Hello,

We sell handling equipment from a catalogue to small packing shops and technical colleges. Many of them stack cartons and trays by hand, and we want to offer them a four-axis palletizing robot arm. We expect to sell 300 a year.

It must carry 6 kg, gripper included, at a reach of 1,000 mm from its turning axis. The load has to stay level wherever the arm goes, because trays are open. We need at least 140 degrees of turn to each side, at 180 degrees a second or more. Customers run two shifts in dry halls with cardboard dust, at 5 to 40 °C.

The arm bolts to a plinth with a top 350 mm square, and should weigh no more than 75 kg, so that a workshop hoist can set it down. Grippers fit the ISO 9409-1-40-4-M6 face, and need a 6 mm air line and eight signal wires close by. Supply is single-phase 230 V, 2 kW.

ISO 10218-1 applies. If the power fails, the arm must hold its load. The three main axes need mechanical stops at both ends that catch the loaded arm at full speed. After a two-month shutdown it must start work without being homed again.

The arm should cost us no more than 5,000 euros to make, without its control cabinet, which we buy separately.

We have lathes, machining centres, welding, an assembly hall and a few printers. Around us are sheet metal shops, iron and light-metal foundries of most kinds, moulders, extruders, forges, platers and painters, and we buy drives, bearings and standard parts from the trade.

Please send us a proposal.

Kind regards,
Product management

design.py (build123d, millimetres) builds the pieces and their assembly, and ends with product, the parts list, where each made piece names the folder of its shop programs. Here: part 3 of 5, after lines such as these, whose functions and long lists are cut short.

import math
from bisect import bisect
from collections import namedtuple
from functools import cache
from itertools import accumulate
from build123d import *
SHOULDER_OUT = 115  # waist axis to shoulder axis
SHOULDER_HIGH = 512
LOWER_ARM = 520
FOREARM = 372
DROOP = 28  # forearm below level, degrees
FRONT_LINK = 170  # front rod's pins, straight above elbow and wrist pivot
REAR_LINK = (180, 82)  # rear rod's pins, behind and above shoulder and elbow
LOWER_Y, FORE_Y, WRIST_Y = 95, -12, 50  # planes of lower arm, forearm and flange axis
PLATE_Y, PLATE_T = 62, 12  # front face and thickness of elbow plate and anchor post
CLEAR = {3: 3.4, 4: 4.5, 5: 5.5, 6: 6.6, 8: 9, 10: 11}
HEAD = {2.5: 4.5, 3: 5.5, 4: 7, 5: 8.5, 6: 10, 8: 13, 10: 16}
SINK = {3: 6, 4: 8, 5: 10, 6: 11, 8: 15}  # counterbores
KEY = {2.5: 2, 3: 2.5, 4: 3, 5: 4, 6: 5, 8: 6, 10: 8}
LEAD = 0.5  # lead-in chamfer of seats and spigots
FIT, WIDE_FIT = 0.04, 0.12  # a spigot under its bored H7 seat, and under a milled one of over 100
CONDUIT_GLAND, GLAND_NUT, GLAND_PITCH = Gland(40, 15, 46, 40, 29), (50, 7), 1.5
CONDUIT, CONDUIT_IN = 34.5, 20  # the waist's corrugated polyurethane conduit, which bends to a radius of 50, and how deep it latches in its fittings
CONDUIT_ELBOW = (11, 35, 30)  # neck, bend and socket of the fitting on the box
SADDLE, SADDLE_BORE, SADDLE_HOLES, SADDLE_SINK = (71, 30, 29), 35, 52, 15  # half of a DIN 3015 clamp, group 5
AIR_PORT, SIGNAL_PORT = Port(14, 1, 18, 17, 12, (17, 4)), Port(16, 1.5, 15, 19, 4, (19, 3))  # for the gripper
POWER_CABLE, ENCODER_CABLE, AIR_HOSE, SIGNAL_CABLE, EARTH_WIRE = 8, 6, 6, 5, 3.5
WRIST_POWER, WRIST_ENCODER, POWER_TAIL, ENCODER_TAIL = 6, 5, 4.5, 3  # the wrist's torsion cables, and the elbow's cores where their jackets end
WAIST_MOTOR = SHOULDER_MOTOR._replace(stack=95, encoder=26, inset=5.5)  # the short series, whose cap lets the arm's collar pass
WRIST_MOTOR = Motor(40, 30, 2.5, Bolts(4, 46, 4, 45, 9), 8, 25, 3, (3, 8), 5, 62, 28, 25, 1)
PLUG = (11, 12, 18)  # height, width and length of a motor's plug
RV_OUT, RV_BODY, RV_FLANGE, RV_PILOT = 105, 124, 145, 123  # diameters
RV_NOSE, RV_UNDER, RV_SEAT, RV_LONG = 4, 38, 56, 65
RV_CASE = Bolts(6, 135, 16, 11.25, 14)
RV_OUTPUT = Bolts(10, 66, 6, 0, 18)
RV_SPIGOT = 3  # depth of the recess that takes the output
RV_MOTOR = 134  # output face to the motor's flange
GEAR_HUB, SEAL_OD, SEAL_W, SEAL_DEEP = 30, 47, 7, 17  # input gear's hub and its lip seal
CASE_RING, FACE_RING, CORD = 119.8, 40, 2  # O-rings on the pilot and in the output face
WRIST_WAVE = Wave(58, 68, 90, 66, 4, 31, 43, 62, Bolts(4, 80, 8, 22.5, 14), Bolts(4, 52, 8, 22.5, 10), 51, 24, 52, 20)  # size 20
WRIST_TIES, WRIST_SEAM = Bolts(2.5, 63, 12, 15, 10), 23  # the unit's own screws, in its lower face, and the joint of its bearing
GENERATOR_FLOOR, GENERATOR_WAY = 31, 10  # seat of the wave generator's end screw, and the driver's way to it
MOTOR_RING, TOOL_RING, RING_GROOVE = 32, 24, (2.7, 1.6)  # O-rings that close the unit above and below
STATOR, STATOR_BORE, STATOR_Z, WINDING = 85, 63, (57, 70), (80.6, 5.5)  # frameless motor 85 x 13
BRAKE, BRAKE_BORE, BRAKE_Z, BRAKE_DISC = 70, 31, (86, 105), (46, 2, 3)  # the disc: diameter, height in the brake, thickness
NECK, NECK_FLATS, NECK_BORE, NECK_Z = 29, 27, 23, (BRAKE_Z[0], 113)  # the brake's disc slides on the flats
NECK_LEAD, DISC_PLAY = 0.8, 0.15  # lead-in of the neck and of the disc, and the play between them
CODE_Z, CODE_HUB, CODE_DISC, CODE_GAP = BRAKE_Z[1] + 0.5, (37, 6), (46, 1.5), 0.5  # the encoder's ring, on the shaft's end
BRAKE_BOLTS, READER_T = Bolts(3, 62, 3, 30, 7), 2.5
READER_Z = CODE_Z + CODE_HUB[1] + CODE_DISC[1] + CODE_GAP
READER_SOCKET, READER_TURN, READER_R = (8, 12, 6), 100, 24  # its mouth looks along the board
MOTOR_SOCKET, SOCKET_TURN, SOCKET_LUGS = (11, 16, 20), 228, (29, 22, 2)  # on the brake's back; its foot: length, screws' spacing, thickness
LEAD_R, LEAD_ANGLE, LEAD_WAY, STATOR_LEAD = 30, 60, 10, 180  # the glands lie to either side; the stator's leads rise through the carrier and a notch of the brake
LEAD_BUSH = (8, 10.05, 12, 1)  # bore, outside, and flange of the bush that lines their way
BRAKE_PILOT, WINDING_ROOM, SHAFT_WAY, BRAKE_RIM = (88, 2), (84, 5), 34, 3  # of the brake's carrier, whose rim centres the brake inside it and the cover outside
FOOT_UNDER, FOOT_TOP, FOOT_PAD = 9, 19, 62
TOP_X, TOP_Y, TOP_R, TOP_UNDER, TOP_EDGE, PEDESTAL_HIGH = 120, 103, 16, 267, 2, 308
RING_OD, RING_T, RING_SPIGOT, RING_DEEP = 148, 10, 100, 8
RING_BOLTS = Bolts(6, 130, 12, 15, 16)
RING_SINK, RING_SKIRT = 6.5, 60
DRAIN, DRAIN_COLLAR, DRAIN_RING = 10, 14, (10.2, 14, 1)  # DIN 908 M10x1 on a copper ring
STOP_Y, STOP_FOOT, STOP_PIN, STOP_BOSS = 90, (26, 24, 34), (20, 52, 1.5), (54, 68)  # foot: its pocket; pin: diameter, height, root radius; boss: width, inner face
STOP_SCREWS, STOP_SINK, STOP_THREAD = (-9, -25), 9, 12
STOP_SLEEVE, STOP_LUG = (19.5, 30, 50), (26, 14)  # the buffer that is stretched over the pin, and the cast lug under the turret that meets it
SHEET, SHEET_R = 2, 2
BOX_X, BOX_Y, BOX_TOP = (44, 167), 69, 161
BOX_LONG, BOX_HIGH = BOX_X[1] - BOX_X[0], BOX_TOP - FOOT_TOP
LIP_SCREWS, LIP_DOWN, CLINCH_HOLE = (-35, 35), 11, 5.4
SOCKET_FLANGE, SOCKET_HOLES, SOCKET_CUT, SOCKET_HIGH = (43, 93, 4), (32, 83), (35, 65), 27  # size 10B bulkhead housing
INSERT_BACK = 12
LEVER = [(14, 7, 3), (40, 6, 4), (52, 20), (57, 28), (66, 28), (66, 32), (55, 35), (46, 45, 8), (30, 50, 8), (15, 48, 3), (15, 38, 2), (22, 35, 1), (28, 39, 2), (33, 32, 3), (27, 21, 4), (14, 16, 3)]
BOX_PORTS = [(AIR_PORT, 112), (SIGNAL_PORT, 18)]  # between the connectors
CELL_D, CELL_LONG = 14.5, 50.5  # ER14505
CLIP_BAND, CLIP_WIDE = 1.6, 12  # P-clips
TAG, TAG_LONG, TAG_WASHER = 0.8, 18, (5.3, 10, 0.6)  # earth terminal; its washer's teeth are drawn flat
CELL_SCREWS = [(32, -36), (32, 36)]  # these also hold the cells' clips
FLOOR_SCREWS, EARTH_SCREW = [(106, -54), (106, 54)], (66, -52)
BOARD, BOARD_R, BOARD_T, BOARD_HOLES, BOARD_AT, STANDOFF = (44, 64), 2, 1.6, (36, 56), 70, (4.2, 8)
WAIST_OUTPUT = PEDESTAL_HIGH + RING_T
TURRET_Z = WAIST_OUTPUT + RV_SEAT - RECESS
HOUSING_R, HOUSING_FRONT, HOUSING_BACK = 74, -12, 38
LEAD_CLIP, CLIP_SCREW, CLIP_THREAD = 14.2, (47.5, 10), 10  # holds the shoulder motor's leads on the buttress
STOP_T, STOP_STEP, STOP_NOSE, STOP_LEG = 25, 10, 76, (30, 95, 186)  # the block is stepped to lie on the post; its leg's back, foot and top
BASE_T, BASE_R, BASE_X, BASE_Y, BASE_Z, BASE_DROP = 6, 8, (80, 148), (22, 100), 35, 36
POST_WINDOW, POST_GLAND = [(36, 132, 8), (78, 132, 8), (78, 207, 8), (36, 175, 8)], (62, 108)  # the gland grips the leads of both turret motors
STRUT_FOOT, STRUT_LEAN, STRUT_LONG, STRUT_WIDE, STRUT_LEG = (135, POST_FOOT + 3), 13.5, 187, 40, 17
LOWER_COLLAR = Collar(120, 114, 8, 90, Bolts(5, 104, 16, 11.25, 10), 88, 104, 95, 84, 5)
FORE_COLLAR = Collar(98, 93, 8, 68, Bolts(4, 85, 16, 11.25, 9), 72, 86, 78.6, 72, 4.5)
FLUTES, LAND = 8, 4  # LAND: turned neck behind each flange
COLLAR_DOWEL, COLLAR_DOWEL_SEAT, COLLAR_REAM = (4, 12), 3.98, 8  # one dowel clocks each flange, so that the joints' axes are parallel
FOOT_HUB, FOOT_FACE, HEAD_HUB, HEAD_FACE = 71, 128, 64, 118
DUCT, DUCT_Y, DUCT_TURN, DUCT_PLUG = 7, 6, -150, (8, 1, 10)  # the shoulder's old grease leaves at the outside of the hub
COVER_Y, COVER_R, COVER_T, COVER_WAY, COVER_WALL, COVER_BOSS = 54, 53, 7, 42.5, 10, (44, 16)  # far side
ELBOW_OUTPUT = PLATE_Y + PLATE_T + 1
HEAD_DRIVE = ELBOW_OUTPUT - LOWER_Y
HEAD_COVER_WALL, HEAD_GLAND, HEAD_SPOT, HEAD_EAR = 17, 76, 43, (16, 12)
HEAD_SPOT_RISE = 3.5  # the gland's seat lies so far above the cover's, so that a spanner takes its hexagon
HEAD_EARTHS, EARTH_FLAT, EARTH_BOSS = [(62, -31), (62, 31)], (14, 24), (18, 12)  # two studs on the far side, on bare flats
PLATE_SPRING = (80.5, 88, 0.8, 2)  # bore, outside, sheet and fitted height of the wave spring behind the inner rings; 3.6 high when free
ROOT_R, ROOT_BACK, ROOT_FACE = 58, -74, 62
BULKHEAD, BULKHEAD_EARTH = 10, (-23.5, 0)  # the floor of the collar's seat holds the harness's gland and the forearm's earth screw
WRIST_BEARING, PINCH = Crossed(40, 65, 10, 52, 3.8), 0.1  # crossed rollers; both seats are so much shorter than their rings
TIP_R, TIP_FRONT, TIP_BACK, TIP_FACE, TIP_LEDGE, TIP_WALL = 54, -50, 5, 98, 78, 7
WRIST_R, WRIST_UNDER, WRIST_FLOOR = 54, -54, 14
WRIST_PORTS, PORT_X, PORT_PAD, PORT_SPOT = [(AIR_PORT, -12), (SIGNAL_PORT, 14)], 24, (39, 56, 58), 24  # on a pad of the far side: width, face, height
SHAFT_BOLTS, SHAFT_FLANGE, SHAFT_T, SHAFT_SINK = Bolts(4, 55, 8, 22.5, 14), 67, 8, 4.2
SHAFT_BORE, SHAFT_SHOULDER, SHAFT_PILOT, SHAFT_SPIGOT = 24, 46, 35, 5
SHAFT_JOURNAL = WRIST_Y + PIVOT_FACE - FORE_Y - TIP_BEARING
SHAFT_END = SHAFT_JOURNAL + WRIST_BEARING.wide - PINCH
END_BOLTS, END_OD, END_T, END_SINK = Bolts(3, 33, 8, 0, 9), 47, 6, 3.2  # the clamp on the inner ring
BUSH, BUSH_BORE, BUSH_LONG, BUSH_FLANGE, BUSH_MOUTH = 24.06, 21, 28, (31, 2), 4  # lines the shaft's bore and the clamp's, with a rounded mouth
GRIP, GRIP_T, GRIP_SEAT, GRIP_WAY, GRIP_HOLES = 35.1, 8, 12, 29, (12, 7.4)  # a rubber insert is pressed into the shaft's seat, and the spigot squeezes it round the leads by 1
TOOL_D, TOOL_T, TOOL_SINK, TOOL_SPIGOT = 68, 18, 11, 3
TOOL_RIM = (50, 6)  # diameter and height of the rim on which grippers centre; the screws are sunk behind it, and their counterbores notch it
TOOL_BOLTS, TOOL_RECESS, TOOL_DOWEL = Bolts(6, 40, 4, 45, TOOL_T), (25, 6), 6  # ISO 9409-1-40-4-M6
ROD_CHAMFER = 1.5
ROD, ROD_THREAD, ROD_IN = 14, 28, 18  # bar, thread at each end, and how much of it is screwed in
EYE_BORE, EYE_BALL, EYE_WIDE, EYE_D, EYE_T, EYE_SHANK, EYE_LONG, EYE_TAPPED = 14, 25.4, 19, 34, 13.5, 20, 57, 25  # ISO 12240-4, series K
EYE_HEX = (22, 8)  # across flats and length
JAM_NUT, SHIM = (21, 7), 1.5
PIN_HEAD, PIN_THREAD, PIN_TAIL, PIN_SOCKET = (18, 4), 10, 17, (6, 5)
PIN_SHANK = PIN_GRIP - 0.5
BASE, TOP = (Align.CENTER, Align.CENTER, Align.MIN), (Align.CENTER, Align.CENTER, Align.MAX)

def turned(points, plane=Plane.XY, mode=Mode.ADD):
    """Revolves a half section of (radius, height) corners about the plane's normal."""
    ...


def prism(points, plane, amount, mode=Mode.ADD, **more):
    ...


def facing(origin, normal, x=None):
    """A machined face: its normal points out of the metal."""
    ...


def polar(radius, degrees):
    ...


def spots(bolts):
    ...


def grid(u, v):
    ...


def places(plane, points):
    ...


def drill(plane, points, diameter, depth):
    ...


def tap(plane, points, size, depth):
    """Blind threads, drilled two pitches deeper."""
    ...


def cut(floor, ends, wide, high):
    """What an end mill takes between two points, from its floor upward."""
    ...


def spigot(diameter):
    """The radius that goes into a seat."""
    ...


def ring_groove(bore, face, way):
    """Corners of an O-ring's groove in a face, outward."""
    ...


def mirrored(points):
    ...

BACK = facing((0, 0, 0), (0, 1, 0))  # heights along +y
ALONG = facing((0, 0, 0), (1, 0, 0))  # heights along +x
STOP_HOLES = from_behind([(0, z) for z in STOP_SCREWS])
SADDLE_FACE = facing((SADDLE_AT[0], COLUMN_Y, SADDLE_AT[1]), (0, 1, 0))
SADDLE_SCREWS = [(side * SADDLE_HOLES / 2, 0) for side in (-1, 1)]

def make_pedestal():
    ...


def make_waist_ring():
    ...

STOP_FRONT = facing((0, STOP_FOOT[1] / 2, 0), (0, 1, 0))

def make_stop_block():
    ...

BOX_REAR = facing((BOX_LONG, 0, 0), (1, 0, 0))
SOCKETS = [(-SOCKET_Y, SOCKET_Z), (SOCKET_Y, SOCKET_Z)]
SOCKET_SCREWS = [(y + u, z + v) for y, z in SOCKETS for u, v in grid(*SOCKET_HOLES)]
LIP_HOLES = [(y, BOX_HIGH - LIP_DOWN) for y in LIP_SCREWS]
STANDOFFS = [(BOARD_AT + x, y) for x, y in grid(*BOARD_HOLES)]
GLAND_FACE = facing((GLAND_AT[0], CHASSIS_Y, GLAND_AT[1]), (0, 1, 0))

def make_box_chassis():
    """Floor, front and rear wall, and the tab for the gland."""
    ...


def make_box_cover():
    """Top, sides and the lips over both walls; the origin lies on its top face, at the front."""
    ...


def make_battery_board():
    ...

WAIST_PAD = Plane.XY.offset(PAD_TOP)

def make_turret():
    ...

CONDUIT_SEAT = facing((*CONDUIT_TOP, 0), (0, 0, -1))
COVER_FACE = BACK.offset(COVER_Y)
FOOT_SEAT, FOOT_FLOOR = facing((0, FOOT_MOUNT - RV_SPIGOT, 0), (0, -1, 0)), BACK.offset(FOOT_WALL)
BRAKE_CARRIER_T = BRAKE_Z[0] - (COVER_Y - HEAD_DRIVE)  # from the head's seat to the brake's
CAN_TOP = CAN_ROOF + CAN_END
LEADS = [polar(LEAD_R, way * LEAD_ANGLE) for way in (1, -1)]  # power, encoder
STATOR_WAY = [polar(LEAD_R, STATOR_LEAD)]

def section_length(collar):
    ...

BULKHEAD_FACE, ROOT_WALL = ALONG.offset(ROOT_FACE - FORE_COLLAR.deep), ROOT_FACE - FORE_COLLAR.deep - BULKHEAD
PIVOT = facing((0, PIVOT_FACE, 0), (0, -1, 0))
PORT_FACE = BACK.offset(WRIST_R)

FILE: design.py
def shaft_section():
    """From the face that lies on the wrist housing, toward the forearm."""
    r, s, bore, end = WRIST_BEARING.bore / 2, spigot(SHAFT_PILOT), SHAFT_BORE / 2, SHAFT_END
    return [(bore + 1, -SHAFT_SPIGOT), (s - LEAD, -SHAFT_SPIGOT), (s, LEAD - SHAFT_SPIGOT), (s, 0), (SHAFT_FLANGE / 2, 0), (SHAFT_FLANGE / 2, SHAFT_T), (SHAFT_SHOULDER / 2, SHAFT_T), (SHAFT_SHOULDER / 2, SHAFT_JOURNAL),
            (r, SHAFT_JOURNAL), (r, end - LEAD), (r - LEAD, end), (bore + LEAD, end), (bore, end - LEAD), (bore, 1 - SHAFT_SPIGOT)]


@cache
def make_wrist_shaft():
    face = Plane.XY.offset(SHAFT_T)
    with BuildPart() as shaft:
        turned(shaft_section())
        drill(face, spots(SHAFT_BOLTS), SINK[SHAFT_BOLTS.size], SHAFT_SINK)
        drill(face, spots(SHAFT_BOLTS), CLEAR[SHAFT_BOLTS.size], SHAFT_T)
        tap(Plane.XY.offset(SHAFT_END), spots(END_BOLTS), END_BOLTS.size, END_BOLTS.depth)
    return shaft.part


def shaft_clamp_section():
    r, bore = END_OD / 2, SHAFT_BORE / 2 + 0.1
    return [(bore, 0), (r, 0), (r, END_T - LEAD), (r - LEAD, END_T), (bore + LEAD, END_T), (bore, END_T - LEAD)]


@cache
def make_shaft_clamp():
    face = Plane.XY.offset(END_T)
    with BuildPart() as clamp:
        turned(shaft_clamp_section())
        drill(face, spots(END_BOLTS), SINK[END_BOLTS.size], END_SINK)
        drill(face, spots(END_BOLTS), CLEAR[END_BOLTS.size], END_T)
    return clamp.part


def bush_section():
    """From the clamp's face: the outside up from the tip, then the inside down."""
    r, bore, (flange, high) = BUSH / 2, BUSH_BORE / 2, BUSH_FLANGE
    outside = [(r - LEAD, -BUSH_LONG), (r, LEAD - BUSH_LONG), (r, 0), (flange / 2, 0), (flange / 2, high)]
    return outside, [(bore, high, BUSH_MOUTH), (bore, LEAD - BUSH_LONG), (bore + LEAD, -BUSH_LONG)]


@cache
def make_cable_bush():
    outside, inside = bush_section()
    with BuildPart() as bush:
        turned(outside + inside)
    return bush.part


def tool_section():
    """From the reducer's output face toward the tool."""
    r, s, (recess, deep), rim, step = TOOL_D / 2, spigot(WRIST_WAVE.centre), TOOL_RECESS, TOOL_RIM[0] / 2, TOOL_T - TOOL_RIM[1]
    return [(0, -TOOL_SPIGOT), (s - LEAD, -TOOL_SPIGOT), (s, LEAD - TOOL_SPIGOT), (s, 0), *ring_groove(TOOL_RING, 0, 1), (r - LEAD, 0), (r, LEAD), (r, step - LEAD), (r - LEAD, step), (rim, step), (rim, TOOL_T - LEAD), (rim - LEAD, TOOL_T), (recess / 2 + LEAD, TOOL_T), (recess / 2, TOOL_T - LEAD), (recess / 2, TOOL_T - deep), (0, TOOL_T - deep)]


@cache
def make_tool_flange():
    face, bolts = Plane.XY.offset(TOOL_T), WRIST_WAVE.output
    with BuildPart() as flange:
        turned(tool_section())
        drill(face, spots(bolts), SINK[bolts.size], TOOL_SINK)
        drill(face, spots(bolts), CLEAR[bolts.size], TOOL_T)
        drill(face, spots(TOOL_BOLTS), TOOL_BOLTS.size, TOOL_T)
        drill(face, [(TOOL_BOLTS.pcd / 2, 0)], TOOL_DOWEL, TOOL_T)
    return flange.part


# ================================================================ tie rods
def rod_length(span):
    return span - 2 * (EYE_LONG - ROD_IN)


def tie_rod(span):
    """Right-hand thread at z = 0, left-hand at the far end."""
    with BuildPart() as rod:
        Cylinder(ROD / 2, rod_length(span), align=BASE)
        chamfer(rod.edges().filter_by(GeomType.CIRCLE), ROD_CHAMFER)
    return rod.part


@cache
def make_rear_rod():
    return tie_rod(LOWER_ARM)


@cache
def make_front_rod():
    return tie_rod(FOREARM)


def pin_section():
    r, (head, high), t, end = (EYE_BORE - 0.02) / 2, PIN_HEAD, PIN_THREAD / 2, -PIN_SHANK - PIN_TAIL
    return [(0, end), (t - 1, end), (t, end + 1), (t, -PIN_SHANK - 2.5), (t - 1.1, -PIN_SHANK - 2.5), (t - 1.1, -PIN_SHANK), (r - LEAD, -PIN_SHANK), (r, LEAD - PIN_SHANK), (r, 0), (head / 2, 0), (head / 2, high - LEAD), (head / 2 - LEAD, high), (0, high)]


def hex_socket(top, across, depth):
    with BuildSketch(Plane.XY.offset(top)) as socket:
        RegularPolygon(across / 2, 6, major_radius=False)
    extrude(socket.sketch, -depth, mode=Mode.SUBTRACT)


@cache
def make_rod_pin():
    with BuildPart() as pin:
        turned(pin_section())
        hex_socket(PIN_HEAD[1], *PIN_SOCKET)
        drill(Plane.XY.offset(PIN_HEAD[1]), [(0, 0)], PIN_SOCKET[0], PIN_SOCKET[1] + 2)
    return pin.part


# ================================================================ bought: servo motors, on their flange, shaft toward -z
def motor_length(m):
    return m.stack + m.brake + m.encoder


def motor_outline(m, inset=0):
    """The square frame, with its corners cut away for the flange screws."""
    half, notch = m.frame / 2 - inset, m.bolts.pcd / 8**0.5 - HEAD[m.bolts.size] / 2 - 0.8
    corner = [(half, notch, 1), (notch, notch, HEAD[m.bolts.size] / 2), (notch, half, 1)]
    return mirrored([(p[0], -p[1], p[2]) for p in corner[::-1]] + corner)


def plug_mouth(m, kind):
    """Where a cable enters its plug, from the flange's side."""
    if kind == "power":
        return Vector(m.frame / 2 + PLUG[0] / 2, -PLUG[1] / 2, m.stack + 2)
    return Vector(m.frame / 2 + PLUG[0] / 2, PLUG[1] / 2, motor_length(m) - PLUG[2] - 2)


def motor_plug(m, kind):
    foot = m.inset + 1
    with Locations(plug_mouth(m, kind) - Vector(foot / 2, 0, 0)):
        Box(PLUG[0] + foot, PLUG[1], PLUG[2], align=BASE)
    with Locations(plug_mouth(m, kind)):
        Cylinder(POWER_CABLE / 2 + 0.2, 6, align=BASE, mode=Mode.SUBTRACT)


@cache
def make_motor_housing(m):
    with BuildPart() as housing:
        with BuildSketch():
            RectangleRounded(m.frame, m.frame, m.frame / 12)
        extrude(amount=m.flange)
        drill(Plane.XY.offset(m.flange), spots(m.bolts), CLEAR[m.bolts.size], m.flange)
        prism(motor_outline(m), Plane.XY.offset(m.flange), m.stack - m.flange)
        Cylinder((m.pilot - FIT) / 2, m.spigot, align=TOP)
        way, room = m.shaft / 2 + 0.05, 0.42 * m.frame
        turned([(0, -5), (way, -5), (way, m.flange + 3), (room, m.flange + 3), (room, m.stack - 7), (way, m.stack - 7), (way, m.stack), (0, m.stack)], mode=Mode.SUBTRACT)
    return housing.part


@cache
def make_motor_stator(m):
    bore, outer, z0, z1, end = 0.27 * m.frame, 0.42 * m.frame, m.flange + 4, m.stack - 8, m.frame / 8
    with BuildPart() as stator:
        turned([(bore, z0 + end), (bore + 1, z0 + end), (bore + 1, z0, 1.5), (outer - 1, z0, 1.5), (outer - 1, z0 + end), (outer, z0 + end), (outer, z1 - end), (outer - 1, z1 - end), (outer - 1, z1, 1.5), (bore + 1, z1, 1.5), (bore + 1, z1 - end), (bore, z1 - end)])
    return stator.part

@cache
def make_motor_rotor(m):
    r, drum, z0, z1, code = m.shaft / 2, 0.27 * m.frame - 0.5, m.flange + 3.05, m.stack - 7.05, m.stack + m.brake + 4
    end = m.frame / 8 + 1
    side = [(r - 0.5, -m.reach), (r, 0.5 - m.reach), (r, z0), (r + 2, z0), (r + 2, z0 + end), (drum, z0 + end), (drum, z1 - end), (r + 2, z1 - end), (r + 2, z1), (r, z1)]
    side += [(r, m.stack + 3), (0.33 * m.frame, m.stack + 3), (0.33 * m.frame, m.stack + 6), (r, m.stack + 6)]
    side += [(r, code), (0.3 * m.frame, code), (0.3 * m.frame, code + 1.5), (r, code + 1.5), (r, code + 3)]
    with BuildPart() as rotor:
        turned([(0, -m.reach), *side, (0, code + 3)])
        with BuildSketch(Plane.YZ.offset(r - 1)):
            with Locations((0, 2 - m.reach + 0.3 * m.reach)):
                SlotOverall(0.6 * m.reach, m.key, rotation=90)
        extrude(amount=1 + 0.4 * m.key)
        drill(facing((0, 0, -m.reach), (0, 0, -1)), [(0, 0)], *m.end)
    return rotor.part


@cache
def make_motor_brake(m):
    way, disc, z = m.shaft / 2 + 1, 0.35 * m.frame, m.stack
    with BuildPart() as brake:
        prism(motor_outline(m), Plane.XY.offset(z), m.brake)
        turned([(0, z), (way, z), (way, z + 2.9), (disc, z + 2.9), (disc, z + 6.1), (way, z + 6.1), (way, z + 10), (disc, z + 10), (disc, z + 10.5), (way, z + 10.5), (way, z + m.brake), (0, z + m.brake)], mode=Mode.SUBTRACT)
        motor_plug(m, "power")
    return brake.part


@cache
def make_motor_encoder(m):
    z, end, way, room = m.stack + m.brake, motor_length(m), m.shaft / 2 + 1, 0.36 * m.frame
    with BuildPart() as encoder:
        prism(motor_outline(m, m.inset), Plane.XY.offset(z), m.encoder)
        turned([(0, z), (room, z), (room, z + 8), (way, z + 8), (way, z + 9.6), (room, z + 9.6), (room, end - 3), (0, end - 3)], mode=Mode.SUBTRACT)
        motor_plug(m, "encoder")
        head, corner = m.frame / 30, motor_outline(m)[3][1] - m.frame / 16
        for u, v in grid(m.frame - 2 * m.inset - 3.5 * head, 2 * corner):  # the cap's sunk screws
            turned([(0, 0), (1.2 * head, 0), (1.2 * head, -2), (head, -2), (head, -0.5), (0, -0.5)], Plane((u, v, end)), Mode.SUBTRACT)
            with BuildSketch(Plane((u, v, end))):
                RegularPolygon(head / 2, 6)
            extrude(amount=-2, mode=Mode.SUBTRACT)
    return encoder.part


# ================================================================ bought: the elbow motor's parts, at their heights above the reducer's output face
def round_shaft(radius, turn, z):
    """A place in the motor's room: x points outward, y round the shaft."""
    return Rot(0, 0, turn) * Pos(radius, 0, z)


SOCKET_AT, READER_AT = round_shaft(LEAD_R - 0.5, SOCKET_TURN, BRAKE_Z[1]), round_shaft(READER_R, READER_TURN, READER_Z + READER_T)
LUG_HOLES = [(0, side * SOCKET_LUGS[1] / 2) for side in (-1, 1)]
SOCKET_MOUTHS = [facing((0, -MOTOR_SOCKET[1] / 2, MOTOR_SOCKET[2] - 4), (0, -1, 0)), facing((0, MOTOR_SOCKET[1] / 2, MOTOR_SOCKET[2] - 4), (0, 1, 0))]
READER_MOUTH = facing((0, -READER_SOCKET[1] / 2, READER_SOCKET[2] / 2), (0, -1, 0))


@cache
def make_frameless_stator():
    (z0, z1), bore, (coil, over) = STATOR_Z, STATOR_BORE / 2, WINDING
    with BuildPart() as stator:
        turned([(bore, z0), (bore + 1, z0), (bore + 1, z0 - over, 1.5), (coil / 2, z0 - over, 1.5), (coil / 2, z0), (STATOR / 2, z0), (STATOR / 2, z1), (coil / 2, z1), (coil / 2, z1 + over, 1.5), (bore + 1, z1 + over, 1.5), (bore + 1, z1), (bore, z1)])
    return stator.part


@cache
def make_encoder_ring():
    (hub, high), (disc, thick), z, bore = CODE_HUB, CODE_DISC, CODE_Z, NECK_FLATS / 2
    with BuildPart() as ring:
        turned([(bore, z), (hub / 2, z), (hub / 2, z + high), (disc / 2, z + high), (disc / 2, z + high + thick), (bore, z + high + thick)])
        drill(CODE_SCREW.offset(2), [(0, 0)], 4, 7)
    return ring.part


CODE_SCREW = facing((0, NECK_FLATS / 2 + 4, CODE_Z + CODE_HUB[1] / 2), (0, 1, 0))


@cache
def make_encoder_reader():
    """A board on three pillars, cut away for the stator's leads and the motor's socket."""
    top = Plane.XY.offset(READER_Z + READER_T)
    with BuildPart() as reader:
        turned([(NECK / 2 + 2, READER_Z), (BRAKE / 2, READER_Z), (BRAKE / 2, READER_Z + READER_T), (NECK / 2 + 2, READER_Z + READER_T)])
        prism([(0, 0), polar(BRAKE, STATOR_LEAD - 18), polar(BRAKE, SOCKET_TURN + 30)], top, -READER_T, Mode.SUBTRACT)
        with Locations(*places(top, spots(BRAKE_BOLTS))):
            Cylinder(3, top.origin.Z - BRAKE_Z[1], align=TOP)
        drill(top, spots(BRAKE_BOLTS), CLEAR[BRAKE_BOLTS.size], top.origin.Z - BRAKE_Z[1])
        with Locations(READER_AT):
            Box(*READER_SOCKET, align=BASE)
        drill(Plane(READER_AT * READER_MOUTH.location), [(0, 0)], ENCODER_TAIL + 0.4, 5)
    return reader.part


@cache
def make_motor_socket():
    """It stands on z = 0; the cable's plug goes into one end, and the motor's into the other."""
    long, _, thick = SOCKET_LUGS
    with BuildPart() as socket:
        Box(*MOTOR_SOCKET, align=BASE)
        Box(7, long, thick, align=BASE)
        drill(Plane.XY.offset(thick), LUG_HOLES, CLEAR[3], thick)
        for mouth in SOCKET_MOUTHS:
            drill(mouth, [(0, 0)], POWER_TAIL + 0.4, 6)
    return socket.part


@cache
def make_lead_bush():
    """Its flange lies under z = 0."""
    (bore, outer, flange, thick), long = LEAD_BUSH, BRAKE_CARRIER_T - WINDING_ROOM[1]
    with BuildPart() as bush:
        turned([(bore / 2, -thick), (flange / 2, -thick), (flange / 2, 0), (outer / 2, 0), (outer / 2, long - LEAD), (outer / 2 - LEAD, long), (bore / 2, long)])
    return bush.part


@cache
def make_brake_body():
    (z0, z1), (disc, up, thick), bore = BRAKE_Z, BRAKE_DISC, BRAKE_BORE / 2
    low, high = z0 + up - 0.1, z0 + up + thick + 0.1
    with BuildPart() as brake:
        turned([(bore, z0), (BRAKE / 2, z0), (BRAKE / 2, z1), (bore, z1), (bore, high), (disc / 2 + 0.5, high), (disc / 2 + 0.5, low), (bore, low)])
        drill(Plane.XY.offset(z1), spots(BRAKE_BOLTS), CLEAR[BRAKE_BOLTS.size], z1 - z0)
        drill(Plane(SOCKET_AT), LUG_HOLES, 3, 6)
        cut(Plane.XY.offset(z0), [*STATOR_WAY, polar(BRAKE, STATOR_LEAD)], LEAD_WAY, z1 - z0)
    return brake.part


@cache
def make_brake_disc():
    disc, up, thick = BRAKE_DISC
    with BuildPart() as plate:
        with BuildSketch(Plane.XY.offset(BRAKE_Z[0] + up)):
            Circle(disc / 2)
            with BuildSketch(mode=Mode.SUBTRACT):
                Circle((NECK + DISC_PLAY) / 2)
                Rectangle(NECK_FLATS + DISC_PLAY, disc, mode=Mode.INTERSECT)
        extrude(amount=thick)
        chamfer(plate.faces().sort_by(Axis.Z)[0].inner_wires()[0].edges(), NECK_LEAD)
    return plate.part


# ================================================================ bought: reducers, on their output face, motor toward +z
def keyed_bore(m, top):
    """The bore and keyway for a motor's shaft."""
    with BuildSketch(Plane.XY.offset(top)) as bore:
        Circle((m.shaft + 0.02) / 2)
        Rectangle(m.shaft / 2 + 0.4 * m.key + 0.3, m.key + 0.02, align=(Align.MIN, Align.CENTER))
    return bore.sketch


@cache
def make_cycloid_case():
    way, pilot, groove = RV_OUT / 2 + 0.05, (RV_PILOT - FIT) / 2, RV_SEAT + 3
    with BuildPart() as case:
        turned([(way, RV_NOSE), (RV_BODY / 2 - 1, RV_NOSE), (RV_BODY / 2, RV_NOSE + 1), (RV_BODY / 2, RV_UNDER), (RV_FLANGE / 2, RV_UNDER), (RV_FLANGE / 2, RV_SEAT), (pilot, RV_SEAT), (pilot, groove), (CASE_RING / 2, groove), (CASE_RING / 2, groove + 2.7), (pilot, groove + 2.7), (pilot, RV_LONG - LEAD), (pilot - LEAD, RV_LONG), (way, RV_LONG), (way, 46), (56, 46), (56, 23), (way, 23)])
        drill(Plane.XY.offset(RV_SEAT), spots(RV_CASE), CLEAR[RV_CASE.size], RV_SEAT - RV_UNDER)
    return case.part


@cache
def make_cycloid_carrier():
    """Output flange, two cycloid discs, hold flange and the two crankshaft gears."""
    r, ring = (RV_OUT - FIT) / 2, FACE_RING / 2
    with BuildPart() as carrier:
        turned([(12, 0), (ring, 0), (ring, 1.6), (ring + 2.7, 1.6), (ring + 2.7, 0), (r - LEAD, 0), (r, LEAD), (r, 22), (40, 22), (40, 23.05), (55.9, 23.05), (55.9, 34), (40, 34), (40, 35), (55.9, 35), (55.9, 45.95), (40, 45.95), (40, 47), (r, 47), (r, RV_SEAT), (12, RV_SEAT)])
        with Locations((-27.5, 0, RV_SEAT), (27.5, 0, RV_SEAT)):
            Cylinder(8, 2, align=BASE)
            with Locations((0, 0, 2)):
                Cylinder(19.9, 6, align=BASE)
        drill(facing((0, 0, 0), (0, 0, -1)), spots(RV_OUTPUT), RV_OUTPUT.size, RV_OUTPUT.depth)
    return carrier.part


@cache
def make_cycloid_input():
    end, top = RV_MOTOR - WAIST_MOTOR.reach, RV_MOTOR - 6
    with BuildPart() as gear:
        turned([(CLEAR[5] / 2, RV_SEAT), (7.5, RV_SEAT), (7.5, RV_LONG + 2), (10, RV_LONG + 8), (10, end - 12), (GEAR_HUB / 2 - 1.5, end - 10), (GEAR_HUB / 2, end - 6), (GEAR_HUB / 2, top), (CLEAR[5] / 2, top)])
        extrude(keyed_bore(WAIST_MOTOR, top), end - top, mode=Mode.SUBTRACT)
    return gear.part


def race(r, z, deep):
    """Corners of the track of a crossed roller bearing, rising."""
    return [(r, z - deep), (r + deep, z), (r, z + deep)]


@cache
def make_wave_case(w):
    """Circular spline, the crossed roller bearing's outer ring and the motor flange."""
    way, m, teeth, pilot, body = w.out / 2 + 0.05, WRIST_MOTOR, w.cup / 2 + 0.05, (w.pilot - FIT) / 2, w.body / 2
    recess, hub = w.long - m.spigot - 0.5, m.shaft / 2 + 4.5
    outside = [(way, w.nose), (body, w.nose), (body, WRIST_SEAM - 0.5), (body - 0.5, WRIST_SEAM), (body, WRIST_SEAM + 0.5), (body, w.under - 3), (body - 1, w.under - 3), (body - 1, w.under),
               (w.flange / 2, w.under), (w.flange / 2, w.seat), (pilot, w.seat), (pilot, w.long - LEAD), (pilot - LEAD, w.long), *ring_groove(MOTOR_RING, w.long, -1)[::-1]]
    inside = [(m.pilot / 2, w.long), (m.pilot / 2, recess), (hub, recess), (hub, w.roof), (teeth, w.roof), (teeth, w.roof - 10), (teeth + 1, w.roof - 10), (teeth + 1, w.floor + 0.5), (way, w.floor + 0.5), *race(way, w.floor - 4, 2.5)[::-1]]
    with BuildPart() as case:
        turned(outside + inside)
        drill(Plane.XY.offset(w.seat), spots(w.case), CLEAR[w.case.size], w.seat - w.under)
        drill(Plane.XY.offset(w.long), spots(m.bolts), m.bolts.size, m.bolts.depth)
        drill(facing((0, 0, w.under), (0, 0, -1)), spots(w.case), SINK[w.case.size], w.case.size + 0.5)
        drill(facing((0, 0, w.nose), (0, 0, -1)), spots(WRIST_TIES), WRIST_TIES.size, WRIST_TIES.depth)
    return case.part


@cache
def make_wave_output(w):
    """The crossed roller bearing's inner ring and the flexspline's cup."""
    r, top, way = w.out / 2, w.roof - 0.5, GENERATOR_WAY / 2
    with BuildPart() as output:
        turned([(w.centre / 2, 0), (r, 0), *race(r, w.floor - 4, 2.45), (r, w.floor), (w.cup / 2, w.floor), (w.cup / 2, top), (w.cup / 2 - 0.8, top), (w.cup / 2 - 0.8, w.floor), (way, w.floor), (way, 4), (w.centre / 2, 4)])
        drill(facing((0, 0, 0), (0, 0, -1)), spots(w.output), w.output.size, w.output.depth)
    return output.part


@cache
def make_wave_generator(w):
    """Its end screw draws it against the end of the motor's shaft."""
    m = WRIST_MOTOR
    hub, r, top, bore = m.shaft / 2 + 6, w.cup / 2 - 0.85, w.roof - 1, CLEAR[m.end[0]] / 2
    with BuildPart() as generator:
        turned([(bore, GENERATOR_FLOOR), (hub, GENERATOR_FLOOR), (hub, top - 5), (r - 5, top - 5), (r - 5, top - 8), (r, top - 8), (r, top), (bore, top)])
        extrude(keyed_bore(m, top), w.long - m.reach - top, mode=Mode.SUBTRACT)
    return generator.part


HOLLOW_CUP, HOLLOW_FLOOR, HOLLOW_ROOF = 63.5, 16, 42  # inside the closed unit, whose seals and input bearings are drawn as close gaps


@cache
def make_hollow_case(w):
    way, teeth, pilot, shaft = w.out / 2 + 0.05, HOLLOW_CUP / 2 + 0.05, (w.body - FIT) / 2, w.shaft / 2 + 0.05
    outside = [(way, 1), (w.body / 2, 1), (w.body / 2, w.under), (w.flange / 2, w.under), (w.flange / 2, w.seat), (pilot, w.seat), (pilot, w.long - LEAD), (pilot - LEAD, w.long)]
    inside = [(shaft, w.long), (shaft, HOLLOW_ROOF), (teeth, HOLLOW_ROOF), (teeth, HOLLOW_ROOF - 10), (teeth + 1, HOLLOW_ROOF - 10), (teeth + 1, HOLLOW_FLOOR + 0.5), (way, HOLLOW_FLOOR + 0.5), *race(way, HOLLOW_FLOOR / 2, 2.5)[::-1]]
    with BuildPart() as case:
        turned(outside + inside)
        drill(Plane.XY.offset(w.seat), spots(w.case), CLEAR[w.case.size], w.seat - w.under)
    return case.part


@cache
def make_hollow_output(w):
    r, cup, top, shaft = w.out / 2, HOLLOW_CUP / 2, HOLLOW_ROOF - 0.5, w.shaft / 2 + 0.05
    with BuildPart() as output:
        turned([(w.centre / 2, 0), (r, 0), *race(r, HOLLOW_FLOOR / 2, 2.45), (r, HOLLOW_FLOOR), (cup, HOLLOW_FLOOR), (cup, top), (cup - 0.8, top), (cup - 0.8, HOLLOW_FLOOR), (shaft, HOLLOW_FLOOR), (shaft, 3), (w.centre / 2, 3)])
        drill(facing((0, 0, 0), (0, 0, -1)), spots(w.output), w.output.size, w.output.depth)
    return output.part


@cache
def make_hollow_input(w):
    """The wave generator on its hollow shaft, which the unit's own bearings locate."""
    shaft, cam, top, collar, pilot = w.shaft / 2, HOLLOW_CUP / 2 - 0.85, HOLLOW_ROOF - 1, w.long + 0.4, (w.input - FIT) / 2
    with BuildPart() as generator:
        turned([(w.bore / 2, -1), (shaft, -1), (shaft, HOLLOW_FLOOR + 0.05), (shaft + 2, HOLLOW_FLOOR + 0.05), (shaft + 2, top - 8), (cam, top - 8), (cam, top), (shaft + 2, top), (shaft + 2, HOLLOW_ROOF - 0.05), (shaft, HOLLOW_ROOF - 0.05),
                (shaft, collar), (pilot, collar), (pilot, w.end), (w.bore / 2, w.end)])
        drill(Plane.XY.offset(w.end), spots(w.rotor), w.rotor.size, w.rotor.depth)
    return generator.part


# ================================================================ bought: bearings, seals and fittings
@cache
def make_bearing_ring(b, outer):
    pitch = (b.bore + b.outer) / 4
    r0, r1 = (pitch + 0.3 * b.ball, b.outer / 2) if outer else (b.bore / 2, pitch - 0.3 * b.ball)
    with BuildPart() as ring:
        with BuildSketch(Plane.XZ):
            with Locations(((r0 + r1) / 2, b.wide / 2)):
                Rectangle(r1 - r0, b.wide)
            chamfer(vertices(), 0.4)
            with Locations((pitch, b.wide / 2)):
                Circle(0.51 * b.ball, mode=Mode.SUBTRACT)
        revolve(axis=Axis.Z)
    return ring.part


@cache
def make_bearing_balls(b):
    pitch = (b.bore + b.outer) / 4
    with BuildPart() as balls:
        turned([(pitch - 0.9, b.wide / 2 - 1), (pitch + 0.9, b.wide / 2 - 1), (pitch + 0.9, b.wide / 2 + 1), (pitch - 0.9, b.wide / 2 + 1)])
        with Locations((0, 0, b.wide / 2)):
            with PolarLocations(pitch, b.count, 180 / b.count):
                Sphere(b.ball / 2)
    return balls.part


@cache
def make_crossed_ring(b, outer):
    """The rollers are drawn as a ridge on the inner ring."""
    pitch, middle, deep = b.pitch / 2, b.wide / 2, 0.707 * b.roller - 0.25
    edge, way = (b.outer / 2, pitch + 0.25) if outer else (b.bore / 2, pitch - 0.25)
    side = -0.4 if outer else 0.4
    with BuildPart() as ring:
        turned([(edge, 0.4), (edge + side, 0), (way, 0), *race(way, middle, deep if outer else deep + 0.48), (way, b.wide), (edge + side, b.wide), (edge, b.wide - 0.4)])
    return ring.part


@cache
def make_wave_spring():
    """Five waves, as fitted."""
    bore, outer, sheet, high = PLATE_SPRING
    lift = lambda a: (high - sheet) * (1 + math.cos(math.radians(5 * a))) / 2
    rims = [Edge.make_spline([(*polar(d / 2, a), lift(a)) for a in range(0, 360, 4)], periodic=True) for d in (bore, outer)]
    with BuildPart() as spring:
        extrude(Face.make_surface_from_curves(*rims), sheet, dir=(0, 0, 1))
    return spring.part


@cache
def make_lip_seal():
    r, h, w = GEAR_HUB / 2, (SEAL_OD - GEAR_HUB) / 2, SEAL_W
    ring = [(0.93, 0), (1, 0.1), (1, 0.9), (0.93, 1), (0.76, 1), (0.72, 0.95), (0.72, 0.28)]
    lip = [(0.3, 0.28), (0.25, 0.42), (0.3, 0.56), (0.36, 0.6), (0.36, 0.88), (0.3, 0.95), (0.23, 0.95), (0, 0.72), (0.205, 0.28), (0.22, 0)]
    with BuildPart() as seal:
        turned([(r + a * h, b * w) for a, b in ring] + [(r + a * w, b * w) for a, b in lip])
    return seal.part


@cache
def make_o_ring(bore):
    with BuildPart() as ring:
        Torus((bore + CORD) / 2, CORD / 2)
    return ring.part


@cache
def make_rod_end():
    """The ball's centre is the origin, its bore runs along y, the shank points down."""
    with BuildPart() as body:
        turned([(0, -EYE_T / 2), (EYE_D / 2, -EYE_T / 2, 2), (EYE_D / 2, EYE_T / 2, 2), (0, EYE_T / 2)], BACK)
        turned([(0, -EYE_LONG), (EYE_SHANK / 2, -EYE_LONG), (EYE_SHANK / 2, -21), (EYE_T / 2 - 1, -14), (0, -14)])
        add(Pos(0, 0, -EYE_LONG) * make_nut(ROD, *EYE_HEX))
        drill(facing((0, 0, -EYE_LONG), (0, 0, -1)), [(0, 0)], ROD, EYE_TAPPED)
        Sphere(EYE_BALL / 2 + 0.03, mode=Mode.SUBTRACT)
    return body.part


@cache
def make_rod_end_ball():
    with BuildPart() as ball:
        Sphere(EYE_BALL / 2)
        Box(EYE_BALL, EYE_WIDE, EYE_BALL, mode=Mode.INTERSECT)
        drill(BACK.offset(EYE_WIDE), [(0, 0)], EYE_BORE, 2 * EYE_WIDE)
    return ball.part


@cache
def make_screw(size, length):
    r, head = size / 2, HEAD[size] / 2
    with BuildPart() as screw:
        turned([(0, -length), (0.8 * r, -length), (r, 0.2 * r - length), (r, 0), (head, 0), (head, 0.9 * size), (head - 0.1 * size, size), (0, size)])
        hex_socket(size, KEY[size], 0.55 * size)
    return screw.part


@cache
def make_button_screw(length):
    with BuildPart() as screw:
        turned([(0, -length), (1.6, -length), (2, 0.5 - length), (2, 0), (3.8, 0), (3.8, 0.35), (3.45, 0.9), (1.6, 2.2), (0, 2.2)])
        hex_socket(2.2, 2.5, 1.6)
    return screw.part


@cache
def make_set_screw(length):
    with BuildPart() as screw:
        turned([(0, -length), (1.55, -length), (2, 0.5 - length), (2, 0), (0, 0)])
        hex_socket(0, 2, 2)
    return screw.part


@cache
def make_nut(size, across, high):
    with BuildPart() as nut:
        corner = 0.578 * across
        turned([(size / 2, 0), (across / 2, 0), (corner, 1), (corner, high - 1), (across / 2, high), (size / 2, high)])
        with BuildSketch():
            RegularPolygon(across / 2, 6, major_radius=False)
        extrude(amount=high, mode=Mode.INTERSECT)
    return nut.part


@cache
def make_lock_nut():
    """ISO 7040 M10, with its nylon insert."""
    with BuildPart() as nut:
        add(make_nut(PIN_THREAD, 16, 8.4))
        turned([(PIN_THREAD / 2, 8.4), (7.5, 8.4), (7.5, 10.3), (6.4, 11.4), (PIN_THREAD / 2, 11.4)])
    return nut.part


@cache
def make_clinch_nut():
    """M4; the sheet's face lies on z = 0."""
    with BuildPart() as nut:
        turned([(2, -0.9), (CLINCH_HOLE / 2, -0.9), (CLINCH_HOLE / 2, 0), (3.95, 0), (3.95, 2), (2, 2)])
    return nut.part


@cache
def make_ring(bore, outer, high):
    """A washer, sleeve or standoff."""
    with BuildPart() as ring:
        Cylinder(outer / 2, high, align=BASE)
        Hole(bore / 2)
    return ring.part


@cache
def make_dowel(diameter, length):
    with BuildPart() as dowel:
        Cylinder(diameter / 2, length, align=BASE)
        chamfer(dowel.edges().filter_by(GeomType.CIRCLE), diameter / 10)
    return dowel.part


@cache
def make_stop_sleeve():
    (bore, outer, high), (d, _, root) = STOP_SLEEVE, STOP_PIN
    with BuildPart() as sleeve:
        turned([(bore / 2, root + 0.5), (d / 2 + root, 0), (outer / 2, 0), (outer / 2, high, 1), (bore / 2, high)])
    return sleeve.part


@cache
def make_buffer(b):
    """It stands on z = 0, with its stud below."""
    r = b.stud / 2
    with BuildPart() as buffer:
        turned([(0, -b.reach), (0.8 * r, -b.reach), (r, 0.2 * r - b.reach), (r, 0), (b.d / 2, 0), (b.d / 2, b.high, 1.5), (0, b.high)])
    return buffer.part


@cache
def make_eye_bolt():
    with BuildPart() as bolt:
        turned([(0, -17), (4.1, -17), (5, -16.1), (5, 0), (12.5, 0), (12.5, 3.6), (1.4, 8), (0, 8)])
        with Locations(Location((0, 0, 22.6), (90, 0, 0))):
            Torus(17.5, 5)
    return bolt.part


@cache
def make_grease_nipple():
    with BuildPart() as nipple:
        turned([(1.2, -5.5), (2.4, -5.5), (3, -4.9), (3, 3), (2.45, 4.4), (2.45, 5.8), (3.25, 6.8), (3.25, 7.9), (1.6, 10.5), (0, 10.5), (0, 3), (1.2, 3)])
        with BuildSketch():
            RegularPolygon(3.5, 6, major_radius=False)
            Circle(2, mode=Mode.SUBTRACT)
        extrude(amount=3)
    return nipple.part


@cache
def make_drain_plug():
    with BuildPart() as plug:
        turned([(0, -8), (4.3, -8), (DRAIN / 2, -7.3), (DRAIN / 2, 0), (DRAIN_COLLAR / 2, 0), (DRAIN_COLLAR / 2, 2.5), (DRAIN_COLLAR / 2 - 0.5, 3), (0, 3)])
        hex_socket(3, 5, 5)
    return plug.part


def hexagon(across, z, high):
    with BuildSketch(Plane.XY.offset(z)) as flats:
        RegularPolygon(across / 2, 6, major_radius=False)
    extrude(flats.sketch, high)


@cache
def make_angled_nipple():
    """Its head leans 45 degrees toward +x."""
    lean = Plane((0, 0, 4.5), (0, 1, 0), (1, 0, 1))
    with BuildPart() as nipple:
        turned([(0, -5.5), (2.4, -5.5), (3, -4.9), (3, 0), (0, 0)])
        hexagon(9, 0, 8)
        turned([(0, 0), (3, 0), (3, 5), (2.45, 6.4), (2.45, 7.8), (3.25, 8.8), (3.25, 9.9), (1.6, 12.5), (0, 12.5)], lean)
        drill(Plane.XY.offset(3), [(0, 0)], 2.4, 8.5)
    return nipple.part


@cache
def make_duct_plug():
    """Its thread tapers 1 in 16."""
    r, long = DUCT_PLUG[0] / 2, 8
    with BuildPart() as plug:
        turned([(0, -long), (r - long / 32, -long), (r, 0), (0, 0)])
        hex_socket(0, 4, 4)
    return plug.part


@cache
def make_gland(g):
    """It seats on z = 0, with its thread below."""
    r, dome = g.size / 2, g.across / 2 - 0.5
    with BuildPart() as gland:
        turned([(0, -g.reach), (r - 0.7, -g.reach), (r, 0.7 - g.reach), (r, 0), (dome, 0), (dome, g.high, (dome - g.bore / 2) / 2), (0, g.high)])
        hexagon(g.across, 0, g.high / 6)
        hexagon(g.across, 0.35 * g.high, 0.4 * g.high)
        drill(Plane.XY.offset(g.high), [(0, 0)], g.bore, g.high + g.reach)
        if g is CONDUIT_GLAND:
            drill(Plane.XY.offset(g.high), [(0, 0)], CONDUIT + 0.3, CONDUIT_IN)
    return gland.part


ELBOW_MOUTH = facing((-sum(CONDUIT_ELBOW[1:]), 0, sum(CONDUIT_ELBOW[:2])), (-1, 0, 0))


@cache
def make_conduit_elbow():
    """It seats on z = 0, with its thread below, and turns toward -x."""
    g, (neck, bend, socket) = CONDUIT_GLAND, CONDUIT_ELBOW
    r, way, latch, rim = g.size / 2, g.bore / 2, (CONDUIT + 0.3) / 2, g.across / 2 - 0.5
    with BuildPart() as elbow:
        turned([(0, -g.reach), (r - 0.7, -g.reach), (r, 0.7 - g.reach), (r, neck), (0, neck)])
        hexagon(g.across, 0, g.high / 6)
        drill(Plane.XY.offset(neck), [(0, 0)], g.bore, neck + g.reach)
        with BuildSketch(Plane.XY.offset(neck)):
            Circle(r - 1)
            Circle(way, mode=Mode.SUBTRACT)
        revolve(axis=Axis((-bend, 0, neck), (0, -1, 0)), revolution_arc=90)
        turned([(way, -socket), (rim, -socket, 2), (rim, 0, 2), (latch, 0), (latch, -CONDUIT_IN), (way, -CONDUIT_IN)], ELBOW_MOUTH)
    return elbow.part


@cache
def make_saddle():
    """Half of the conduit's clamp: it is split on z = 0, and the conduit runs along y."""
    top = Plane.XY.offset(SADDLE[2])
    with BuildPart() as half:
        with BuildSketch():
            RectangleRounded(*SADDLE[:2], 3)
        extrude(amount=SADDLE[2])
        drill(BACK.offset(SADDLE[1]), [(0, 0)], SADDLE_BORE, 2 * SADDLE[1])
        drill(top, SADDLE_SCREWS, SINK[6], SADDLE_SINK)
        drill(top, SADDLE_SCREWS, CLEAR[6], SADDLE[2])
    return half.part


GRIPPED = dict(zip(("wrist power", "air", "signal", "wrist encoder"), zip(grid(*GRIP_HOLES), (WRIST_POWER, AIR_HOSE, SIGNAL_CABLE, WRIST_ENCODER))))


@cache
def make_cable_grip():
    # As it is before it is squeezed, with the slits that let the leads in shut
    top = Plane.XY.offset(GRIP_T)
    with BuildPart() as grip:
        Cylinder(GRIP / 2, GRIP_T, align=BASE)
        chamfer(grip.edges().filter_by(GeomType.CIRCLE), LEAD)
        for point, d in GRIPPED.values():
            drill(top, [point], d, GRIP_T)
    return grip.part


@cache
def make_air_union():
    """A push-in fitting at each end; it seats on z = 0."""
    r, p = AIR_PORT.size / 2, AIR_PORT
    with BuildPart() as union:
        turned([(0, -p.reach), (r - 0.5, -p.reach), (r, 0.5 - p.reach), (r, 0), (6, 0), (6, p.high - 2), (5, p.high - 2), (5, p.high), (0, p.high)])
        hexagon(p.across, 0, 5)
        drill(Plane.XY.offset(p.high), [(0, 0)], AIR_HOSE - 2, p.high + p.reach)
        for mouth in (Plane.XY.offset(p.high), facing((0, 0, -p.reach), (0, 0, -1))):
            drill(mouth, [(0, 0)], AIR_HOSE + 0.1, 12)
    return union.part


@cache
def make_signal_socket():
    """It seats on z = 0."""
    r, p = SIGNAL_PORT.size / 2, SIGNAL_PORT
    with BuildPart() as socket:
        turned([(0, -p.reach), (r - 0.7, -p.reach), (r, 0.7 - p.reach), (r, 0), (0, 0)])
        hexagon(p.across, 0, p.high)
        turned([(4.1, p.high), (6, p.high), (6, p.high - 8), (4.1, p.high - 8)], mode=Mode.SUBTRACT)
        drill(Plane.XY.offset(p.high), [(0, 0), *(polar(2.75, 20 + 320 * k / 6) for k in range(7))], 0.9, 6)
        drill(facing((0, 0, -p.reach), (0, 0, -1)), [(0, 0)], SIGNAL_CABLE + 0.4, 5)
    return socket.part


@cache
def make_ring_terminal():
    """The wire leaves along +x."""
    with BuildPart() as terminal:
        with BuildSketch():
            Circle(4.75)
            Rectangle(9, 4, align=(Align.MIN, Align.CENTER))
            Circle(2.65, mode=Mode.SUBTRACT)
        extrude(amount=TAG)
        with Locations(facing((7.5, 0, 2.5), (1, 0, 0))):
            Cylinder(2.45, TAG_LONG - 7.5, align=BASE)
            Cylinder(1.8, TAG_LONG - 7.5, align=BASE, mode=Mode.SUBTRACT)
    return terminal.part


def clip_reach(d):
    return d / 2 + 8


@cache
def make_p_clip(d):
    """The screw stands at the origin; what the clip holds runs along y."""
    centre = (-clip_reach(d), d / 2 + CLIP_BAND)
    with BuildPart() as clip:
        with BuildSketch(Plane.XZ):
            with Locations(centre):
                Circle(d / 2 + CLIP_BAND)
            with Locations((6, 0)):
                Rectangle(clip_reach(d) + 6, CLIP_BAND, align=(Align.MAX, Align.MIN))
            with Locations(centre):
                Circle(d / 2, mode=Mode.SUBTRACT)
        extrude(amount=CLIP_WIDE / 2, both=True)
        drill(Plane.XY.offset(CLIP_BAND), [(0, 0)], 5.3, CLIP_BAND)
    return clip.part


@cache
def make_cell():
    with BuildPart() as cell:
        Cylinder(CELL_D / 2, CELL_LONG)
        fillet(cell.edges().filter_by(GeomType.CIRCLE), 1)
    return cell.part


@cache
def make_connector_housing():
    """Bulkhead housing with two locking levers; the panel lies on z = 0."""
    wide, long, thick = SOCKET_FLANGE
    with BuildPart() as housing:
        with BuildSketch():
            RectangleRounded(wide, long, 4)
        extrude(amount=thick)
        with BuildSketch():
            RectangleRounded(wide - 4, long - 20, 5)
        extrude(amount=SOCKET_HIGH)
        for way in (1, -1):
            for x in (wide / 2 - 2, -wide / 2):
                prism([(way * p[0], *p[1:]) for p in LEVER], Plane.YZ.offset(x), 2)
            prism([(way * u, v) for u, v in ((57, 28), (66, 28), (66, 32), (55, 35))], Plane.YZ, wide / 2 - 1, both=True)
        with BuildSketch():
            RectangleRounded(SOCKET_CUT[0] - 1, SOCKET_CUT[1] - 1, 3)
        extrude(amount=SOCKET_HIGH, mode=Mode.SUBTRACT)
        drill(Plane.XY.offset(thick), grid(*SOCKET_HOLES), CLEAR[4], thick)
    return housing.part


@cache
def make_connector_insert():
    with BuildPart() as insert:
        with BuildSketch(Plane.XY.offset(-INSERT_BACK)):
            RectangleRounded(SOCKET_CUT[0] - 1, SOCKET_CUT[1] - 1, 3)
        extrude(amount=INSERT_BACK + 12)
        with Locations((0, 0, 12)):
            with GridLocations(8, 8, 3, 6):
                Cylinder(0.8, 11, align=BASE)
    return insert.part


SHOULDER = Vector(-SHOULDER_OUT, 0, SHOULDER_HIGH)
ELBOW = SHOULDER + Vector(0, 0, LOWER_ARM)
FORWARD = Vector(-math.cos(math.radians(DROOP)), 0, -math.sin(math.radians(DROOP)))
WRIST = ELBOW + FORWARD * FOREARM
FRONT_Y, REAR_Y = PLATE_Y + PLATE_T + SHIM + EYE_WIDE / 2, PLATE_Y - SHIM - EYE_WIDE / 2
ANCHOR_PIN, REAR_PIN = (p + Vector(REAR_LINK[0], REAR_Y, REAR_LINK[1]) for p in (SHOULDER, ELBOW))
TOP_PIN, WRIST_PIN = (p + Vector(0, FRONT_Y, FRONT_LINK) for p in (ELBOW, WRIST))
FLIP, TO_FRONT, TO_BACK = Rot(180, 0, 0), Rot(90, 0, 0), Rot(-90, 0, 0)  # turn a piece's z down, toward -y, toward +y

BOX = Pos(BOX_X[0], 0, FOOT_TOP)
TURRET = Pos(0, 0, TURRET_Z)
STOP = Pos(0, STOP_Y, PEDESTAL_HIGH)
BRACKET = TURRET * Pos(0, 0, BASE_Z)
POST_AT = TURRET * Pos(0, PLATE_Y + PLATE_T, 0) * TO_FRONT
SHOULDER_STOP = POST_AT * Pos(0, 0, PLATE_T - STOP_STEP)
STRUT_AT = POST_AT * Pos(*STRUT_FOOT, PLATE_T) * Rot(0, 0, STRUT_LEAN)
WAIST = Pos(0, 0, WAIST_OUTPUT)
SHOULDER_DRIVE = Pos(SHOULDER) * Pos(0, HOUSING_BACK + RV_SEAT, 0) * TO_FRONT
ARM_FOOT = Pos(SHOULDER) * Pos(0, LOWER_Y, 0) * Rot(0, -90, 0)
ARM_HEAD = Pos(ELBOW) * Pos(0, LOWER_Y, 0) * Rot(0, 90, 0)
OUTPUTS = [WAIST * Pos(0, 0, -RING_T - RING_DEEP) * FLIP, ARM_FOOT * FOOT_FLOOR.location]  # the faces behind the two output flanges
ELBOW_DRIVE = ARM_HEAD * Pos(0, HEAD_DRIVE, 0) * TO_BACK
SHOULDER_COVER, HEAD_BACK = (arm * COVER_FACE.location for arm in (ARM_FOOT, ARM_HEAD))
ELBOW_COVER = HEAD_BACK * Pos(0, 0, BRAKE_CARRIER_T)
ROOT = Pos(ELBOW) * Pos(0, FORE_Y, 0) * Rot(0, 180 - DROOP, 0)
TIP = Pos(WRIST) * Pos(0, FORE_Y, 0) * Rot(0, -DROOP, 0)
HUB = ROOT * Pos(0, ELBOW_OUTPUT - FORE_Y, 0) * TO_FRONT
PLATE = Pos(ELBOW) * Pos(0, PLATE_Y + PLATE_T, 0) * TO_FRONT
CUP = PLATE * Pos(0, 0, PLATE_T)
HOUSING = Pos(WRIST) * Pos(0, WRIST_Y, 0)
SHAFT = HOUSING * PIVOT.location
WRIST_DRIVE = HOUSING * Pos(0, 0, WRIST_UNDER - WRIST_WAVE.seat) * Rot(0, 0, 90)
TOOL = WRIST_DRIVE * FLIP
WAIST_SERVO, SHOULDER_SERVO = (drive * Pos(0, 0, RV_MOTOR) for drive in (WAIST, SHOULDER_DRIVE))
WRIST_SERVO = WRIST_DRIVE * Pos(0, 0, WRIST_WAVE.long)
REAR_ROD = Pos(ANCHOR_PIN)
FRONT_ROD = Pos(WRIST_PIN) * Rot(0, 90 - DROOP, 0)
PINS = [Pos(pin) * turn * Pos(0, 0, EYE_WIDE / 2) for pin, turn in ((ANCHOR_PIN, TO_FRONT), (REAR_PIN, TO_FRONT), (TOP_PIN, TO_BACK), (WRIST_PIN, TO_FRONT))]
CONNECTORS = [BOX * p for p in places(BOX_REAR, SOCKETS)]

CELL_CLIPS = [BOX * Pos(x, y, SHEET) for x, y in CELL_SCREWS]
BULKHEAD_AT = ROOT * BULKHEAD_FACE.location
EARTHS = [place * Pos(0, 0, TAG_WASHER[2]) for place in (BOX * Pos(*EARTH_SCREW, SHEET), *(HEAD_BACK * Pos(*stud) for stud in HEAD_EARTHS), BULKHEAD_AT * Pos(*BULKHEAD_EARTH) * Rot(0, 0, -62))]
CONDUIT_ENDS = [BOX * GLAND_FACE.location, BRACKET * CONDUIT_SEAT.location]
SADDLE_MIDDLE = SADDLE_FACE.offset(SADDLE[2]).location
LEAD_GLANDS = [POST_AT * Pos(*POST_GLAND) * FLIP, BULKHEAD_AT]
CLIP_AT = TURRET * WAIST_PAD.location * Pos(*CLIP_SCREW) * Rot(0, 0, 180)
ARM_GLANDS = [SHOULDER_COVER * Pos(0, 0, COVER_BOSS[1]), HEAD_BACK * Pos(HEAD_GLAND, 0, HEAD_SPOT_RISE)]
MOTOR_GLANDS, CAN_MOUTH_AT = [ELBOW_COVER * Pos(*lead, CAN_TOP) for lead in LEADS], ELBOW_COVER * Pos(0, 0, CAN_TOP)
PORTS = {port: [BOX * BOX_REAR.location * Pos(0, low), HOUSING * PORT_FACE.location * Pos(PORT_X, -high)] for (port, low), (_, high) in zip(BOX_PORTS, WRIST_PORTS)}
COLLARS = [(ARM_FOOT, FOOT_FACE, LOWER_COLLAR), (ARM_HEAD, HEAD_FACE, LOWER_COLLAR), (ROOT, ROOT_FACE, FORE_COLLAR), (TIP, TIP_FACE, FORE_COLLAR)]


def on(place, points, height=0, flip=False):
    """Places for screws at points of a plane; flipped, their heads look down."""
    return [place * Pos(u, v, height) * (FLIP if flip else Rot()) for u, v in points]


def section_place(start, face, collar):
    return start * Pos(face - collar.deep + section_length(collar) / 2, 0, 0) * Rot(180 / FLUTES, 0, 0)


def collar_screws(casting, face, collar):
    return on(casting * ALONG.location, spots(collar.bolts), face)


def collar_dowel(casting, face, collar):
    return casting * ALONG.location * Pos(collar.bolts.pcd / 2, 0, face - collar.deep - COLLAR_REAM + 1)


if __name__ == "__main__":
    assembly = Compound(children=[
        Pos() * make_pedestal(),  # Pedestal-1
        Pos(0, 0, PEDESTAL_HIGH) * make_waist_ring(),  # Waist ring-1
        *[p * make_screw(6, 20) for p in on(WAIST, spots(RING_BOLTS), RV_SPIGOT - RING_SINK)],  # Waist ring screw
        STOP * make_stop_block(),  # Stop block-1
        *[p * make_screw(6, 25) for p in on(STOP * STOP_FRONT.location, STOP_HOLES, -STOP_SINK)],  # Stop block screw
        STOP * make_stop_sleeve(),  # Stop sleeve-1
        BOX * make_box_chassis(),  # Box chassis-1
        *[p * make_clinch_nut() for p in on(BOX * BOX_REAR.location, SOCKET_SCREWS + LIP_HOLES, -SHEET, True)],  # Clinch nut
        BOX * Pos(0, 0, BOX_HIGH) * make_box_cover(),  # Box cover-1
        *[p * make_button_screw(12) for p in on(BOX * BOX_REAR.location, LIP_HOLES, SHEET)],  # Box cover screw
        *[p * make_screw(5, 12) for p in on(BOX, CELL_SCREWS, SHEET + CLIP_BAND) + on(BOX, FLOOR_SCREWS, SHEET)],  # Box floor screw
        *[p * make_connector_housing() for p in CONNECTORS],  # Connector housing
        *[p * make_connector_insert() for p in CONNECTORS],  # Connector insert
        *[p * make_screw(4, 10) for p in on(BOX * BOX_REAR.location, SOCKET_SCREWS, SOCKET_FLANGE[2])],  # Connector screw
        CONDUIT_ENDS[0] * make_conduit_elbow(),  # Conduit elbow-1
        CONDUIT_ENDS[1] * make_gland(CONDUIT_GLAND),  # Conduit fitting-1
        *[SADDLE_MIDDLE * turn * make_saddle() for turn in (FLIP, Rot())],  # Conduit clamp half
        *[p * make_screw(6, 50) for p in on(SADDLE_MIDDLE, SADDLE_SCREWS, SADDLE[2] - SADDLE_SINK)],  # Conduit clamp screw
        *[p * Pos(0, 0, -wall) * FLIP * make_nut(CONDUIT_GLAND.size, *GLAND_NUT) for p, wall in zip(CONDUIT_ENDS, (SHEET, BASE_T))],  # Gland nut
        *[p * make_air_union() for p in PORTS[AIR_PORT]],  # Air union
        PORTS[AIR_PORT][0] * Pos(0, 0, -SHEET) * FLIP * make_nut(AIR_PORT.size, *AIR_PORT.nut),  # Air union nut-1
        *[p * make_signal_socket() for p in PORTS[SIGNAL_PORT]],  # Signal socket
        PORTS[SIGNAL_PORT][0] * Pos(0, 0, -SHEET) * FLIP * make_nut(SIGNAL_PORT.size, *SIGNAL_PORT.nut),  # Signal socket nut-1
        *[p * FLIP * make_ring(*TAG_WASHER) for p in EARTHS],  # Earth washer
        *[p * make_ring_terminal() for p in EARTHS],  # Earth terminal
        *[p * Pos(0, 0, TAG) * make_screw(5, 10) for p in EARTHS],  # Earth screw
        *[p * make_ring(3, *STANDOFF) for p in on(BOX, STANDOFFS)],  # Standoff
        BOX * Pos(BOARD_AT, 0, STANDOFF[1]) * make_battery_board(),  # Battery board-1
        *[p * make_screw(3, 6) for p in on(BOX, STANDOFFS, STANDOFF[1] + BOARD_T)],  # Board screw
        *[p * make_p_clip(CELL_D) for p in CELL_CLIPS],  # Cell clip
        *[p * Pos(-clip_reach(CELL_D), 0, CELL_D / 2 + CLIP_BAND) * TO_FRONT * make_cell() for p in CELL_CLIPS],  # Cell
        # waist and shoulder
        TURRET * make_turret(),  # Turret-1
        WAIST * make_cycloid_case(),  # Waist reducer case-1
        WAIST * make_cycloid_carrier(),  # Waist reducer carrier-1
        WAIST * make_cycloid_input(),  # Waist reducer input gear-1
        SHOULDER_DRIVE * make_cycloid_case(),  # Shoulder reducer case-1
        SHOULDER_DRIVE * Rot(0, 0, 90) * make_cycloid_carrier(),  # Shoulder reducer carrier-1
